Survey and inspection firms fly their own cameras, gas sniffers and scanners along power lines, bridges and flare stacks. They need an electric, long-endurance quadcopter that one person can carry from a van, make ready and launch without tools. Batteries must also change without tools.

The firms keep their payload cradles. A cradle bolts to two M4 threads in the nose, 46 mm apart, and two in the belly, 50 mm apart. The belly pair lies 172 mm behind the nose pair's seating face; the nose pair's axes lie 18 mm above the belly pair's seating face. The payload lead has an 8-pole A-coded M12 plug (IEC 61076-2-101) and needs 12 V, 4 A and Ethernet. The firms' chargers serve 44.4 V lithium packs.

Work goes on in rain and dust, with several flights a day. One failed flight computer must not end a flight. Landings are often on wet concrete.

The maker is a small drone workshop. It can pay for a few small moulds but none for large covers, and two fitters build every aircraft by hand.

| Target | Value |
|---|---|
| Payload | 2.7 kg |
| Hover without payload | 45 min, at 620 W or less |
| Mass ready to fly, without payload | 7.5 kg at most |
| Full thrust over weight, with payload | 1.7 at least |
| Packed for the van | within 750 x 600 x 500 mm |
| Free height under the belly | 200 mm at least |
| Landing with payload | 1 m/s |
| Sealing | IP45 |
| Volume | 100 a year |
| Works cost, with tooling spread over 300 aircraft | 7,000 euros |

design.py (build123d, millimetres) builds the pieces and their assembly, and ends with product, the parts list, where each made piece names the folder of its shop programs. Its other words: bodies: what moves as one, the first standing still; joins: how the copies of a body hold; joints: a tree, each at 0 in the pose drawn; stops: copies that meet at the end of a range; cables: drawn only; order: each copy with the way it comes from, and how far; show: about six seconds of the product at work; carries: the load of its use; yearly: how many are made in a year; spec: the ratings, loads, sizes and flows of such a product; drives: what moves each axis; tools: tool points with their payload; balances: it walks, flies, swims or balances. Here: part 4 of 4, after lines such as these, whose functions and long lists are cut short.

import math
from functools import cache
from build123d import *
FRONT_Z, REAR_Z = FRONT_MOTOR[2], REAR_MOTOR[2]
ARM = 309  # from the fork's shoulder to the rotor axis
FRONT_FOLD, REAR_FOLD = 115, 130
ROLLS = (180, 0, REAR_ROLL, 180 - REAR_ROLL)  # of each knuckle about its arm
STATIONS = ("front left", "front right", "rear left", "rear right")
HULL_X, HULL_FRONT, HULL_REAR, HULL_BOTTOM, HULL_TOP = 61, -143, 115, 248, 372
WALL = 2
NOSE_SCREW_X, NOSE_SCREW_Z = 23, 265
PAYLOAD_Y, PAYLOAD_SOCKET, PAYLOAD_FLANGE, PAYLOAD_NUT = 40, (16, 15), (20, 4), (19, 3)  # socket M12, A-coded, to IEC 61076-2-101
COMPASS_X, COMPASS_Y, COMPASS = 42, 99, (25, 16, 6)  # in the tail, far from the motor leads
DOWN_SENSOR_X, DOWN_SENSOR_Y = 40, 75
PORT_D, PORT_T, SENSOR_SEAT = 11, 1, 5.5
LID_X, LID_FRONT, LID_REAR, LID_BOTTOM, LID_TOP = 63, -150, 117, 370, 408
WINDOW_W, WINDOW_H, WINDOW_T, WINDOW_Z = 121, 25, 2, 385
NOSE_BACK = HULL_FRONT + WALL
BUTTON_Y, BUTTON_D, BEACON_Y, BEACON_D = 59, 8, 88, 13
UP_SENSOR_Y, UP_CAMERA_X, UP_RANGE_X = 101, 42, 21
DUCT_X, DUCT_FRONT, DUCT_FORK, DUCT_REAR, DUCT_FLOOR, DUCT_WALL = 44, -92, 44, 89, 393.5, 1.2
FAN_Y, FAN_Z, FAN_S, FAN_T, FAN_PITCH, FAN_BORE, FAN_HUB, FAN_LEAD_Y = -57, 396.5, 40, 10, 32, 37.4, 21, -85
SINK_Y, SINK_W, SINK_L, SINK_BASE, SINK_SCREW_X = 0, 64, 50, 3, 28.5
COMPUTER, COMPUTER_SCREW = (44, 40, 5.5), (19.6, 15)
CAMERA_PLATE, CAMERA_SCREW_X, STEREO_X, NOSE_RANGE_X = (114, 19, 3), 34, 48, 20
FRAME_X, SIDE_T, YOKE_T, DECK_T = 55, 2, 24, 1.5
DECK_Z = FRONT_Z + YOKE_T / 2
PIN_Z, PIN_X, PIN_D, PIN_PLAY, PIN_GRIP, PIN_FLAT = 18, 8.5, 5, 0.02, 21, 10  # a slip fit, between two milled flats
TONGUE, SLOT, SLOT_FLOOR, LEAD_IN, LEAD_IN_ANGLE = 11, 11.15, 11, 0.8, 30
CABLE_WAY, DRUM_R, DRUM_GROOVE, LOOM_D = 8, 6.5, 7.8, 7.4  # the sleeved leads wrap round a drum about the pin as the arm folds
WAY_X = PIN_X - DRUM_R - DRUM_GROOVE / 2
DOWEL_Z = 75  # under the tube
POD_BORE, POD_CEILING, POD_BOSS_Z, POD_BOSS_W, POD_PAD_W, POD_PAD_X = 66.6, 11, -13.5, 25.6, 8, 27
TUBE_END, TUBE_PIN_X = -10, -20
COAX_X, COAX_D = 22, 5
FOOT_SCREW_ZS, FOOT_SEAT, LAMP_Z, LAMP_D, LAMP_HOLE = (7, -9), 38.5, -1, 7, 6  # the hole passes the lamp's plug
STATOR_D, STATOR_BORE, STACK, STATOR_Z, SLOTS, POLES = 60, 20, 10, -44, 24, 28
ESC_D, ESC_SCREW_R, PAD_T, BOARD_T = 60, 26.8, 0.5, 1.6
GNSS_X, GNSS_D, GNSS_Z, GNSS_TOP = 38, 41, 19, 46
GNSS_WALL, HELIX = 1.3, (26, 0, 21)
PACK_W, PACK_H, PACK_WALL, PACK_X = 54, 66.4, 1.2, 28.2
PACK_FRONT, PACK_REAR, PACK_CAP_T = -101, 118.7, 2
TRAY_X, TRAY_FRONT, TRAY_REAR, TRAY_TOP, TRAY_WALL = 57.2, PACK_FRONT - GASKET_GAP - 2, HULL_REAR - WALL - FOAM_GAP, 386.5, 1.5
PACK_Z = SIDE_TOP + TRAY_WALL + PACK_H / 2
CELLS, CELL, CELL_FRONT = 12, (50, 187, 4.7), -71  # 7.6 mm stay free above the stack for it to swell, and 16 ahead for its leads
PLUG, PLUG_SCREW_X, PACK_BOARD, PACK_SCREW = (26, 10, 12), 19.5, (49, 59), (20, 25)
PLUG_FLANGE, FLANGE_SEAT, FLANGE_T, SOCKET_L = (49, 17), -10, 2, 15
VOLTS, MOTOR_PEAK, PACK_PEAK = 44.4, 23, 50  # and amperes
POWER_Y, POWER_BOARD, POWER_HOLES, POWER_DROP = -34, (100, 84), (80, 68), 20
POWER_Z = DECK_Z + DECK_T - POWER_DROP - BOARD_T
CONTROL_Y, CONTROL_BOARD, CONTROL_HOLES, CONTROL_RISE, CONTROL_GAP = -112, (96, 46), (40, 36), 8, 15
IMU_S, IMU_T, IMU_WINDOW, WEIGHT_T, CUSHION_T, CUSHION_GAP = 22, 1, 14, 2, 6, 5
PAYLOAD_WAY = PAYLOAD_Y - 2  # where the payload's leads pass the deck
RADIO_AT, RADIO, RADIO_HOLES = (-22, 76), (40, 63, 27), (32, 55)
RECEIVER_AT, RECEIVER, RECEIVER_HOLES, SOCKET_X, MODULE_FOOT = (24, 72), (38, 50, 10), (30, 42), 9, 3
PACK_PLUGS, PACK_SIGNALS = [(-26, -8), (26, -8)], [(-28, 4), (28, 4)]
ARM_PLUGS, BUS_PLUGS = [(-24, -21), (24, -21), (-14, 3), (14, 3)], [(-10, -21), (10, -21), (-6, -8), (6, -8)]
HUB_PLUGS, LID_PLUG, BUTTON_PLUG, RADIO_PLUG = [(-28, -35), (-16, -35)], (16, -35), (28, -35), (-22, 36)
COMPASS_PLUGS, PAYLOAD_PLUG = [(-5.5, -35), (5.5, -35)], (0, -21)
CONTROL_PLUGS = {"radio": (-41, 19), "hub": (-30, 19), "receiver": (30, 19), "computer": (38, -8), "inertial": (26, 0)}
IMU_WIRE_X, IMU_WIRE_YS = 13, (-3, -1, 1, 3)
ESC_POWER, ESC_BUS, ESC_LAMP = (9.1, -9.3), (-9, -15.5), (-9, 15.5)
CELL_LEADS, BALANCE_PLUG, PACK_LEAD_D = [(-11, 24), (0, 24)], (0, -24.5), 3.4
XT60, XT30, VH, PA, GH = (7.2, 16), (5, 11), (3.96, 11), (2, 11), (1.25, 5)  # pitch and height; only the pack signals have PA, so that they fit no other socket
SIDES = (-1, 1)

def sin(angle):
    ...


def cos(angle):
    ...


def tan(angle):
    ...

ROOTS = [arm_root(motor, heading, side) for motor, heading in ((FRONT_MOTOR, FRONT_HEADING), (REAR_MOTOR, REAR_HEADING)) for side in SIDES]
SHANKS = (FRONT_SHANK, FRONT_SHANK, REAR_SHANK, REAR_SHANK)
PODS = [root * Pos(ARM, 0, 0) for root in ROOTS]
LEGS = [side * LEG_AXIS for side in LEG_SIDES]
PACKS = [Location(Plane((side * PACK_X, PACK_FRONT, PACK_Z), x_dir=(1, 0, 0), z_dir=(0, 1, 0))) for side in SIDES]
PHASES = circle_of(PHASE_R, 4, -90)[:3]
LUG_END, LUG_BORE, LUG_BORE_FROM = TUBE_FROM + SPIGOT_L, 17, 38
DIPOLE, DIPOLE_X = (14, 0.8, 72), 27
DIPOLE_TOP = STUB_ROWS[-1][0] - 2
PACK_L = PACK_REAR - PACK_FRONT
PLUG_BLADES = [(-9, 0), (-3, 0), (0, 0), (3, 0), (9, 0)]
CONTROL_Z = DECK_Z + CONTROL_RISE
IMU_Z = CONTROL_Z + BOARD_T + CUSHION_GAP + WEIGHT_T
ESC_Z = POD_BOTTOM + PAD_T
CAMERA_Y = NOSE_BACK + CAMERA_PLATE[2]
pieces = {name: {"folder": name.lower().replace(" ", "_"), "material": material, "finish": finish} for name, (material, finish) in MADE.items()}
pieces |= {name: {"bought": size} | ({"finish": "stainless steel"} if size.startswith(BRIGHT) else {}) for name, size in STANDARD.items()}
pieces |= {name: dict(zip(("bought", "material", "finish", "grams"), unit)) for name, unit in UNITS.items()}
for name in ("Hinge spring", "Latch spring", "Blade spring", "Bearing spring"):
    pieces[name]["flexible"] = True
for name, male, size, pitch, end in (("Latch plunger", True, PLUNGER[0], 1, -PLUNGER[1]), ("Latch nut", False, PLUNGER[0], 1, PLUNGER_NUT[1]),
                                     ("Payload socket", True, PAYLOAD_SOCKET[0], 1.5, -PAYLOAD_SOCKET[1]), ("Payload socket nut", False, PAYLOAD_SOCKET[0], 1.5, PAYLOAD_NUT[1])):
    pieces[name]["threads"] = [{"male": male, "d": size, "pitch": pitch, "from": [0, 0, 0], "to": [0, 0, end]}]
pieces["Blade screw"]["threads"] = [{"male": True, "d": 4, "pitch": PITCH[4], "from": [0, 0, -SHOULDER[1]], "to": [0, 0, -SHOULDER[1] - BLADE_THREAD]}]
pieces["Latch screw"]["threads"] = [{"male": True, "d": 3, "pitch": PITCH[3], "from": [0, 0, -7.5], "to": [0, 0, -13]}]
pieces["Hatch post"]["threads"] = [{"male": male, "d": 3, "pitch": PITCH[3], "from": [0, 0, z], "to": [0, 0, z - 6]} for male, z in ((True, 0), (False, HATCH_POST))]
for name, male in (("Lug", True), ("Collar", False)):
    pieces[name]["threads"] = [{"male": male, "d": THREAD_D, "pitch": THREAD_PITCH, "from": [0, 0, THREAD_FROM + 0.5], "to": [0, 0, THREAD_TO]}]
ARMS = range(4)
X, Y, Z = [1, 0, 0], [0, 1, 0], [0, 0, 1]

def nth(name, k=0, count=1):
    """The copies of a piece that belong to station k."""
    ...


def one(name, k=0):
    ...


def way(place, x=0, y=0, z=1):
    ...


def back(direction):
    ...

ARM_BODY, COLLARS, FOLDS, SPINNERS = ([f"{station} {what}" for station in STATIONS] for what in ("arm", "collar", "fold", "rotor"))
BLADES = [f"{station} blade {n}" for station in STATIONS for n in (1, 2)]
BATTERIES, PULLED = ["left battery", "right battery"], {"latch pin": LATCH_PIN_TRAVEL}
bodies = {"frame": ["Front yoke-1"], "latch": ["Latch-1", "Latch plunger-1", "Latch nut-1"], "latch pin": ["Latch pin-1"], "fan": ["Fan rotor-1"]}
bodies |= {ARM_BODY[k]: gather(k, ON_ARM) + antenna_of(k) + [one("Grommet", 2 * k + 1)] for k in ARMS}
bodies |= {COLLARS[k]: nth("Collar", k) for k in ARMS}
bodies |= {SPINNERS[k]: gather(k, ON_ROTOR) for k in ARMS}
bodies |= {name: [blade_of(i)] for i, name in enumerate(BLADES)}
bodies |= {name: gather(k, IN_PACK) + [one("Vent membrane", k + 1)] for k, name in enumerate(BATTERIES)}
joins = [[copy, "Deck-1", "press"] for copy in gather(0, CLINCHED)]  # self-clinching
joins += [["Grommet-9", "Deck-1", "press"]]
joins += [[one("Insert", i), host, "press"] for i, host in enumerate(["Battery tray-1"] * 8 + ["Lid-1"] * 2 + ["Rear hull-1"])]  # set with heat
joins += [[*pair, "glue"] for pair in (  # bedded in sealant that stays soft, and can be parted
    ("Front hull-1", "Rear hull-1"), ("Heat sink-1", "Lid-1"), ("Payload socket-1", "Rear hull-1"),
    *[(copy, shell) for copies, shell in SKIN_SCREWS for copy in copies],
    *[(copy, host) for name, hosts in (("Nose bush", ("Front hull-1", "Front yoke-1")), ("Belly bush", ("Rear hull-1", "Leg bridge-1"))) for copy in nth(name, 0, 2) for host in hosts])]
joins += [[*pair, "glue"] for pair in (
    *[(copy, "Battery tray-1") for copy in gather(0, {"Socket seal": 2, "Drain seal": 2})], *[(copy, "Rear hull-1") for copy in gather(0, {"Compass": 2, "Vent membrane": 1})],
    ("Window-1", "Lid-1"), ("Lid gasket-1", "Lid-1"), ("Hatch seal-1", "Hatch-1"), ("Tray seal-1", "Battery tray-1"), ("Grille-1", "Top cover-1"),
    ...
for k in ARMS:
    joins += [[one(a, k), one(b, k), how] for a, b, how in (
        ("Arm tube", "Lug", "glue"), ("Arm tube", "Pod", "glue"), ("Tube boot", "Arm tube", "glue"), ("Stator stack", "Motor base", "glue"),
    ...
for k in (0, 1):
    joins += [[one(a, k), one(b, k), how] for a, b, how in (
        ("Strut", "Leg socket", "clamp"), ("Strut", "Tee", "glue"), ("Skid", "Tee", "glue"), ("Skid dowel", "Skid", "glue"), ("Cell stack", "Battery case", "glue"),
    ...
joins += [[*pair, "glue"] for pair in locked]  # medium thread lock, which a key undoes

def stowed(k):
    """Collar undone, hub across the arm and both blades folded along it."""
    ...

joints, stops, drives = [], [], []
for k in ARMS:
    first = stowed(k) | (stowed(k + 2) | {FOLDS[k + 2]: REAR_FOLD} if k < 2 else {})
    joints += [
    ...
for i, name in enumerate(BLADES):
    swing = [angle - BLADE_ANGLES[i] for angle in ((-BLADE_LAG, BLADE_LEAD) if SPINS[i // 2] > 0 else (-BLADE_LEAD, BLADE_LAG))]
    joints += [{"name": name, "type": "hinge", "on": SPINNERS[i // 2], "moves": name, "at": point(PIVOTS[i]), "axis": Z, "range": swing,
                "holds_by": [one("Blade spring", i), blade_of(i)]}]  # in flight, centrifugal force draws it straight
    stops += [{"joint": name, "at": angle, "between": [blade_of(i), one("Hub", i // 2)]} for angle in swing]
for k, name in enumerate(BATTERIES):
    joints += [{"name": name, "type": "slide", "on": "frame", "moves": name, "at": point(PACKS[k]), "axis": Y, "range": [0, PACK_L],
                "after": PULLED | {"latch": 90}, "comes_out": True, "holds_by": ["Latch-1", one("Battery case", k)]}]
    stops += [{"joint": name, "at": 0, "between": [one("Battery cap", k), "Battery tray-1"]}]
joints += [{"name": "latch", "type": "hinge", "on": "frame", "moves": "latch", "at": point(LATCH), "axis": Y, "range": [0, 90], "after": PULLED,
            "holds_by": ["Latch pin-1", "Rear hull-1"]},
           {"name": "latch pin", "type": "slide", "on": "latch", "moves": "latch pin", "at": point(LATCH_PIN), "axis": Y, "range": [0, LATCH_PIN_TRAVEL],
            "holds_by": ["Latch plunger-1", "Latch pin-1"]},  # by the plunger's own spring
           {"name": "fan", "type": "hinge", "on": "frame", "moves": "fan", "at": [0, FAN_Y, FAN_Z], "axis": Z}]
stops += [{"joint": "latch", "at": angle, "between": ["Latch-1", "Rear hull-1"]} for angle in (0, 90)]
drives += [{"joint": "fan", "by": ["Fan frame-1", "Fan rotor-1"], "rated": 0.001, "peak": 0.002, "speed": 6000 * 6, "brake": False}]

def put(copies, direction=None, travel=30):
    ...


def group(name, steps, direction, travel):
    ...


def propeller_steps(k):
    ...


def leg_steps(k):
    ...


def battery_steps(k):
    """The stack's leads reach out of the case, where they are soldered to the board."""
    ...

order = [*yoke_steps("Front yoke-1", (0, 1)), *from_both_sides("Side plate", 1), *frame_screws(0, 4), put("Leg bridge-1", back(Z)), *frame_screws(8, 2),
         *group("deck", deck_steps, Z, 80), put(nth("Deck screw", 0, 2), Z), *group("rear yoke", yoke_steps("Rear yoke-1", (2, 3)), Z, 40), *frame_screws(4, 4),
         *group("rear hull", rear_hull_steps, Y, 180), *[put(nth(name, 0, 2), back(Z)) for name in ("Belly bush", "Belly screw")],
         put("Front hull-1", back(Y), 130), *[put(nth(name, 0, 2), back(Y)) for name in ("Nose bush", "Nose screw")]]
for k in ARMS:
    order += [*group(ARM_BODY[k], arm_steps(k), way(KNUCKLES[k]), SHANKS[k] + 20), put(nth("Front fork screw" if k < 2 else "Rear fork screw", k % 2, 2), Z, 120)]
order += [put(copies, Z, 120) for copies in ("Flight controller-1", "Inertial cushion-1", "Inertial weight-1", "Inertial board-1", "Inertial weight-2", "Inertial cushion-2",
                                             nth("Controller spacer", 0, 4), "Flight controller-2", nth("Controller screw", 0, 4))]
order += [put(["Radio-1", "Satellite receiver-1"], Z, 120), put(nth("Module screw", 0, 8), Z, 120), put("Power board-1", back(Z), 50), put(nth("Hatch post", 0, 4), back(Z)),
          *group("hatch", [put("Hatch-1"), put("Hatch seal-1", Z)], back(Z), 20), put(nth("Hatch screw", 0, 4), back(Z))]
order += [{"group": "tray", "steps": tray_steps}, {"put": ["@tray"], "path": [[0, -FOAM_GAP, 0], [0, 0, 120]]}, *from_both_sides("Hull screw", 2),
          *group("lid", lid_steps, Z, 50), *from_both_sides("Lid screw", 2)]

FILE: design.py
for k, side in enumerate(SIDES):
    pinch = way(LEGS[k], 0, 1, 0)
    socket = [put(one("Leg socket", k)), put(one("Leg seal", k), [-side, 0, 0]), put(one("Strut pin", k), way(LEGS[k], 1, 0, 0)),
              put(one("Pinch screw", k), pinch)]
    order += [*group(f"leg socket {k + 1}", socket, [side, 0, 0], 40), put(nth("Leg screw", k, 2), [side, 0, 0], 40),
              *group(f"leg {k + 1}", leg_steps(k), back(way(LEGS[k])), 70)]
for k in ARMS:
    order += [*group(f"{STATIONS[k]} propeller", propeller_steps(k), back(Z), 30), put(nth("Hub screw", k, 4), back(Z))]
for k, name in enumerate(BATTERIES):
    order += group(name, battery_steps(k), Y, PACK_L + 10)
order += group("latch", [put("Latch-1"), put("Latch nut-1", back(Y)), put(["Latch plunger-1", "Latch pin-1"], Y)], Y, 30)
order += [put(copy, Y) for copy in ("Latch spring-1", "Latch screw-1")]


# ---- Wiring
RED, BLUE, WHITE, TAN, AMBER, GREEN = (f"{colour} rubber" for colour in ("#b3261e", "#2456a6", "#d8d8d2", "#b08d57", "#c77d1a", "#2f7d4f"))
DARK = "black rubber"
POWER_TOP, LID_RUN, FLEX_RUN, UNDER_TRAY, OVER_DECK, UNDER_YOKE = POWER_Z + BOARD_T, 389, 391, 313, 283.5, 287  # heights at which the leads run
RISER_Y = TRAY_FRONT - 13  # where they rise to the lid
SLACK_STEP, SLACK_STEPS, SLACK_R = 8, 24, 6.2  # the leads lie coiled in the arm tube: 40 mm of slack, of which folding takes 24


def on(body, place, *points):
    return [(body, (place * Pos(*p)).position) for p in points]


def fixed(*points):
    return on("frame", Location(), *points)


def cable(diameter, finish, stations):
    """A lead from corner to corner, each rounded to four diameters where there is room."""
    spots = [p for _, p in stations]
    legs = [b - a for a, b in zip(spots, spots[1:])]
    wanted = [0, *[max(4 * diameter, 3) * tan(a.get_angle(b) / 2) for a, b in zip(legs, legs[1:])], 0]
    room = [0.96 * leg.length / max(a + b, 0.96 * leg.length) for leg, a, b in zip(legs, wanted, wanted[1:])]
    through = [(*stations[0], legs[0])]
    for k, (body, p) in enumerate(stations[1:-1]):
        reach = wanted[k + 1] * min(room[k:k + 2])
        through += [(body, p - legs[k].normalized() * reach, legs[k])] * (reach > 0.01) + [(body, p + legs[k + 1].normalized() * reach, legs[k + 1])]
    return {"d": diameter, "finish": finish, "through": [[body, list(p), list(leg.normalized())] for body, p, leg in [*through, (*stations[-1], legs[-1])]]}


def plugged(spot, plug, height, pole=0):
    """Up from a plug of the power board."""
    x, y = spot[0] + pole * plug[0] / 2, spot[1] + POWER_Y
    return fixed((x, y, POWER_TOP + plug[1]), (x, y, height))


def through_knuckle(k, y, z, start, end):
    """Straight through the lug's cable way."""
    y, z = y + WAY_X * cos(ROLLS[k]), z + WAY_X * sin(ROLLS[k])
    return on("frame", ROOTS[k], (start, y, z), (SLOT_FLOOR, y, z)) + on(ARM_BODY[k], ROOTS[k], (PIN_Z, y, z), (end, y, z))


def through_arm(k, y, z, entry):
    """From the fuselage through fork, lug and tube to the pod, in its own lane of the bundle."""
    radii = [SLACK_R * min(n / 2, (SLACK_STEPS - n) / 2, 1) for n in range(SLACK_STEPS + 1)]
    coil = [(LUG_END + 4 + SLACK_STEP * n, y + r * cos(60 * n), z + r * sin(60 * n)) for n, r in enumerate(radii)]
    shank = on("frame", ROOTS[k], (-SHANKS[k] - entry, y, z), (-50, y, z))
    return shank + through_knuckle(k, y, z, -20, DOWEL_Z - 12) + on(ARM_BODY[k], ROOTS[k], *coil, (ARM + TUBE_END + 6, y, z))


def down_to_esc(k, spot, z, height=0):
    return on(ARM_BODY[k], PODS[k], (*spot, z), (*spot, ESC_Z + BOARD_T + height))

def arm_cables(k):
    """In the pod each plugged lead lies in a loop, so that the motor can hang 25 mm below it."""
    side, front, arm, pod = SIDES[k % 2], k < 2, ARM_BODY[k], PODS[k]
    leads = [cable(LOOM_D, DARK, through_knuckle(k, 0, 0, -20, DOWEL_Z - 12))]  # braided sleeve over the bundle
    for pole, colour in zip(SIDES, (RED, DARK)):
        start = plugged(ARM_PLUGS[k], XT30, 296 if front else REAR_Z + 1.3, pole)
        start = start + fixed((side * 9 + 2 * pole, -74, 296)) if front else start[:1]
        x, z = 11.5 - 1.5 * pole, 6.7 + 1.5 * pole
        loop = on(arm, pod, (x, 1.6 * pole, 1.3), (x, 19, z), (-4.5, 19, z), (-4.5, 4 + 2 * pole, z))
        leads += [cable(2.6, colour, start + through_arm(k, 1.6 * pole, 1.3, 24) + loop + down_to_esc(k, (ESC_POWER[0] + pole * XT30[0] / 2, ESC_POWER[1]), z, XT30[1]))]
    start = plugged(BUS_PLUGS[k], GH, 288) + fixed((side * 5, -73, 288)) if front else plugged(BUS_PLUGS[k], GH, 0)[:1]
    loop = on(arm, pod, (16, -1.3, -1.7), (25, -10, -3), (20, -22, -4), (0, -24, -4))
    leads += [cable(2.2, BLUE, start + through_arm(k, -1.3, -1.7, 26 if front else 39) + loop + down_to_esc(k, ESC_BUS, -4, GH[1]))]
    (x, y), size = (RADIO_AT, RADIO) if front else (RECEIVER_AT, RECEIVER)
    x, y, z = x + side * SOCKET_X, y - size[1] / 2 - 3, DECK_Z + DECK_T + size[2] / 2
    start = fixed((x, y, z), (x, y - 12, z), (side * 3, 6, OVER_DECK), (side * 3, -58 if front else -45, OVER_DECK))
    end = [(COAX_X, 0, DIPOLE_TOP - DIPOLE[2])] if front else [(COAX_X + 0.3, 0, GNSS_Z + 4), (GNSS_X - HELIX[0] / 2, 0, GNSS_Z + 11)]
    leads += [cable(1.8, TAN, start + through_arm(k, 1.3, -1.7, 28 if front else 42) + on(arm, pod, (COAX_X, 0, -1.7), *end))]
    leads += [cable(2.8, DARK, on(arm, pod, (*spot, STATOR_Z + STACK + 2.5), (*spot, ESC_Z))) for spot in PHASES]
    lamp = on(arm, pod, (FOOT_SEAT, 0, LAMP_Z), (POD_PAD_X - 2, 0, LAMP_Z), (25, 10, -3), (20, 22, -4), (0, 24, -4))
    return leads + [cable(1.4, WHITE, lamp + down_to_esc(k, ESC_LAMP, -4, GH[1]))]


def pack_cables(k):
    """Each lead of the socket hangs in a bight ahead of the tray, 70 mm longer than its straight way."""
    leads, body, pack, side, end = [], BATTERIES[k], PACKS[k], SIDES[k], PACK_FRONT - SOCKET_L
    for blade, _ in PLUG_BLADES[::2]:
        x, pole = side * PACK_X + blade, blade // 9
        reach, across, rise_by, run = {-1: (13, 28, 25, UNDER_TRAY - 5), 0: (7, 14, 15, UNDER_TRAY), 1: (19, -25, 25, UNDER_TRAY)}[side * pole]
        y, drop, top = end - reach, x + side * across, PACK_Z + rise_by - 3
        plug = plugged(PACK_PLUGS[k], XT60, run, pole) if pole else plugged(PACK_SIGNALS[k], PA, run)
        bight = fixed((drop, -85, run), (drop, y, UNDER_TRAY), (drop, y, top), (x, y, top), (x, y, PACK_Z), (x, end, PACK_Z))
        leads += [cable(4 if pole else 2.2, (BLUE, DARK, RED)[pole], plug + bight)]
    board, tabs = PLUG[2] + BOARD_T, CELL_FRONT - PACK_FRONT - 2  # the stack's leads lie flat on its end
    for colour, spot, run in ((RED, CELL_LEADS[0], [(-11, -22)]), (DARK, CELL_LEADS[1], [(-2, -18), (22, -18), (22, 29)])):
        leads += [cable(4, colour, on(body, pack, (*spot, board), *[(*corner, tabs) for corner in (spot, *run)]))]
    return leads + [cable(1, WHITE, on(body, pack, (*BALANCE_PLUG, board + GH[1]), (*BALANCE_PLUG, tabs - 4), (-20, -16, tabs - 4), (-20, 20, tabs - 4), (-20, 20, tabs + 2)))]


def from_controller(level, name, run):
    """Aft from a plug on a flight controller's rear edge."""
    x, z = CONTROL_PLUGS[name][0], CONTROL_Z + BOARD_T + 2 + level * (BOARD_T + CONTROL_GAP)
    return fixed((x, CONTROL_Y + CONTROL_BOARD[1] / 2 - 1, z), (x, run, z))


def to_computer(x, end, z=FLEX_RUN):
    """Between battery tray and duct to the computer's front (-1) or rear (1) edge."""
    return fixed((x, 30 if end > 0 else DUCT_FRONT - 2, z), (x, SINK_Y + end * COMPUTER[1] / 2, z))


def under_lid(riser, lane, turn, x):
    """Up ahead of the tray, and past the computer in a bight, so that the lid opens with its leads on."""
    return fixed((riser, RISER_Y, LID_RUN), (lane, -85, LID_RUN), (lane, turn, LID_RUN), (x, turn, LID_RUN), (x, SINK_Y + COMPUTER[1] / 2, LID_RUN))


def from_belly(x, depth, side, lane):
    z, run, edge = HULL_BOTTOM + SENSOR_SEAT + depth, FLEX_RUN + lane / 2, COMPUTER[0] / 2
    return fixed((x, DOWN_SENSOR_Y, z), (x, DOWN_SENSOR_Y, 264 + lane), (side * 50, 64, 266 + lane), (side * 50, 56, OVER_DECK + lane), (side * 44, -62, OVER_DECK + lane),
                 (side * 52, -84, 286 + lane), (side * (54 + lane), TRAY_FRONT - 4, 300), (side * (54 + lane), TRAY_FRONT - 4, run), (side * 34, -80, run), (side * 34, 40, run),
                 (side * 24, 40, run), (side * 24, 10, run), (side * edge, 8, run))


def from_compass(k):
    side, z = SIDES[k], HULL_BOTTOM + WALL + COMPASS[2] / 2
    run = fixed((side * 51, COMPASS_Y - COMPASS[1] / 2, z), (side * 51, 52, z + 6), (side * 51, 50, UNDER_YOKE), (side * 43, -20, UNDER_YOKE), (side * 43, -62, UNDER_YOKE + 13))
    return run + plugged(COMPASS_PLUGS[k], GH, UNDER_YOKE + 15)[::-1]


# Rails
#   44.4 V, 92 A peak: two 12-cell packs, 46 A each, with 60 A of fuses in the plus and MOSFETs in the minus; XT60 leads to the power board.
#   12 V 2 A: fused converter on the power board; lid lead to the computer, which feeds the fan, the beacon and, at 5 and 3.3 V, cameras and range sensors.
#   12 V 4 A: a fused converter of its own for the payload, on four poles of its socket.
#   5 V 2 A, twice: each flight controller shares a fused converter on the power board with one compass only. The lower controller feeds the inertial board (3.3 V);
#     both feed the receiver, each through a switch that limits the current and lets none flow back.
# Loads and inputs
#   Flight controllers: the lower one reads the inertial board, the upper one a gyroscope and an accelerometer on its own board.
#   Each rotor motor, 23 A peak: three phase leads from the speed controller in its pod, which has an XT30 pair, fused at 30 A, and a CAN lead to the
#     power board. It limits the current by a shunt, commutates by back EMF and brakes electrically, so there is no encoder or brake. It also feeds the navigation lamp.
#   Radio: fused 44.4 V lead from the power board, a serial lead to each flight controller, a coaxial lead to each front dipole, and Ethernet leads
#     to the computer (the pilot's video) and to the other four poles of the payload socket (its video and commands).
#   Satellite receiver: a serial and supply lead to each flight controller, a coaxial lead to each rear helix.
#   Power button: its own lead to the power board, and on through both packs' signal leads. It lays the plus on their wake line;
#     held down, it has each pack's processor boot its monitor, pre-charge the rail and close the MOSFETs, or open them, which cuts the drives
#     and takes the pack off the CAN bus.
# Each lead ends in a keyed plug, or is soldered (phases, cells, sockets, inertial board), and a lead of several cores is drawn as one
# The leads are potted in the grommets and where they leave a pod or the duct
RADIO_FACE, RECEIVER_FACE = RADIO_AT[1] - RADIO[1] / 2, RECEIVER_AT[1] - RECEIVER[1] / 2
LINK_X, LINK_Y, IMU_PLUG_X = CONTROL_PLUGS["computer"][0], CONTROL_Y + CONTROL_PLUGS["computer"][1], CONTROL_PLUGS["inertial"][0]
PAYLOAD_TAIL = HULL_BOTTOM + PAYLOAD_SOCKET[1]
cables = [lead for k in ARMS for lead in arm_cables(k)] + pack_cables(0) + pack_cables(1) + [
    cable(2.2, WHITE, from_controller(0, "hub", POWER_Y + HUB_PLUGS[0][1]) + plugged(HUB_PLUGS[0], GH, 0)[:1]),
    cable(2.2, WHITE, from_controller(1, "hub", -80) + plugged(HUB_PLUGS[1], GH, 296)[::-1]),
    *[cable(2.2, WHITE, from_controller(level, "radio", -75) + fixed((-39, -40, z), (-27, 30, z), (-27, RADIO_FACE, z))) for level, z in enumerate((OVER_DECK, UNDER_YOKE))],
    *[cable(2.2, WHITE, from_controller(level, "receiver", -80) + fixed((39, -62 + 22 * level, z), (39, -10, z), (RECEIVER_AT[0], 34, z), (RECEIVER_AT[0], RECEIVER_FACE, z - level)))
      for level, z in enumerate((OVER_DECK, UNDER_YOKE))],
    cable(2.2, RED, plugged(RADIO_PLUG, GH, OVER_DECK) + fixed((-19, RADIO_FACE, OVER_DECK))),
    *[cable(2.2, WHITE, from_compass(k)) for k in (0, 1)],
    cable(2.6, RED, plugged(PAYLOAD_PLUG, VH, UNDER_YOKE) + fixed((1.7, PAYLOAD_WAY, UNDER_YOKE), (1.7, PAYLOAD_WAY, PAYLOAD_TAIL))),
    cable(3, GREEN, fixed((-1.7, PAYLOAD_WAY, PAYLOAD_TAIL), (-1.7, PAYLOAD_WAY, 299), (-1.7, 19, 299), (-22, 19, 299), (-22, RADIO_FACE, 299))),
    *[cable(0.6, colour, on("frame", Pos(0, CONTROL_Y + y, IMU_Z), (IMU_WIRE_X, 0, IMU_T), (IMU_WIRE_X, 0, 6), (IMU_PLUG_X, 0, 6), (IMU_PLUG_X, 0, GH[1] - CUSHION_GAP - WEIGHT_T)))
      for colour, y in zip((RED, WHITE, BLUE, DARK), IMU_WIRE_YS)],
    cable(2.2, WHITE, fixed((LINK_X, LINK_Y, CONTROL_Z + 2 * BOARD_T + CONTROL_GAP + GH[1]), (LINK_X, LINK_Y, 322), (32.5, RISER_Y, 336)) + under_lid(32.5, 43, 52, 12)),
    cable(2.6, RED, plugged(LID_PLUG, GH, UNDER_TRAY - 4) + fixed((5, RISER_Y, UNDER_TRAY - 4)) + under_lid(5, 38, 46, 18)),
    cable(3, GREEN, fixed((-36, RADIO_FACE, UNDER_YOKE), (-36, 20, UNDER_YOKE), (-30, -25, UNDER_YOKE), (-20, -75, UNDER_TRAY - 8), (-5, -100, UNDER_TRAY - 4),
                          (-5, RISER_Y, UNDER_TRAY - 4)) + under_lid(-5, -38, 46, -18)),
    cable(1.4, WHITE, plugged(BUTTON_PLUG, GH, 298) + fixed((52, -80, 298), (52, RISER_Y, UNDER_TRAY), (52, RISER_Y, LID_RUN), (46.5, -85, LID_RUN), (46.5, 90, LID_RUN),
                                                            (14, 90, LID_RUN), (14, BUTTON_Y, LID_RUN), (0, BUTTON_Y, LID_RUN), (0, BUTTON_Y, LID_TOP - 12))),
    cable(1.4, WHITE, fixed((0, BEACON_Y, LID_TOP - 9), (0, BEACON_Y, LID_RUN), (-8, BUTTON_Y, LID_RUN)) + to_computer(-8, 1, LID_RUN)[1:]),
    cable(1.2, RED, fixed((0, FAN_Y - FAN_S / 2, FAN_Z + 2), (0, FAN_LEAD_Y, FAN_Z + 2), (0, FAN_LEAD_Y, LID_RUN)) + to_computer(0, -1, LID_RUN)[1:]),
    *[cable(0.3, AMBER, fixed((x, CAMERA_Y + depth, WINDOW_Z), (x, CAMERA_Y + 22, WINDOW_Z)) + to_computer(lane, -1))
      for x, depth, lane in ((0, 14, -4), (NOSE_RANGE_X, 3, 4), (-STEREO_X, 4, -21), (STEREO_X, 4, 21))],
    *[cable(0.3, AMBER, fixed((side * x, UP_SENSOR_Y, LID_TOP - SENSOR_SEAT - depth), (side * x, UP_SENSOR_Y, FLEX_RUN)) + to_computer(side * lane, 1))
      for x, depth, lane in ((UP_CAMERA_X, 4, 15), (UP_RANGE_X, 3, 12)) for side in SIDES],
    *[cable(0.3, AMBER, from_belly(*sensor)) for sensor in ((-DOWN_SENSOR_X, 4, -1, 0), (DOWN_SENSOR_X, 4, 1, 0), (0, 3, -1, 1))],
]

STOW = {joint: angle for k in ARMS for joint, angle in stowed(k).items()}
show = [
    {"move": {name: 360 for name in SPINNERS} | {"fan": 720}, "seconds": 1},
    {"move": {name: 2160 + STOW[name] for name in SPINNERS} | {"fan": 3600}, "seconds": 2.2, "steady": True},
    {"move": {name: STOW[name] for name in BLADES + COLLARS}, "seconds": 1},
    {"move": {name: REAR_FOLD for name in FOLDS[2:]}, "seconds": 1},
    {"move": {name: FRONT_FOLD for name in FOLDS[:2]}, "seconds": 1}]

product = {
    "name": "Industrial long-endurance quadcopter", "yearly": 100, "pieces": pieces, "bodies": bodies, "joins": joins, "joints": joints, "stops": stops,
    "drives": drives, "cables": cables, "order": order, "show": show, "balances": True,
    "tools": [{"on": "Front yoke-1", "at": [0, NOSE_BACK, NOSE_SCREW_Z], "payload_kg": 2.7}],
    "carries": [{"on": ["Front yoke-1", "Leg bridge-1"], "newtons": 27}],
    "spec": {"grams": 6470, "volts": VOLTS, "watts": 620, "run_hours": 0.75, "ip": 45,
             "loads": [{"on": "Tee-2", "newtons": 420, "way": Z},  # a landing at 1 m/s with the payload
                       *[{"on": one("Pod", k), "newtons": 55, "way": Z} for k in ARMS]]},  # full thrust of 47 N, and a gust
}
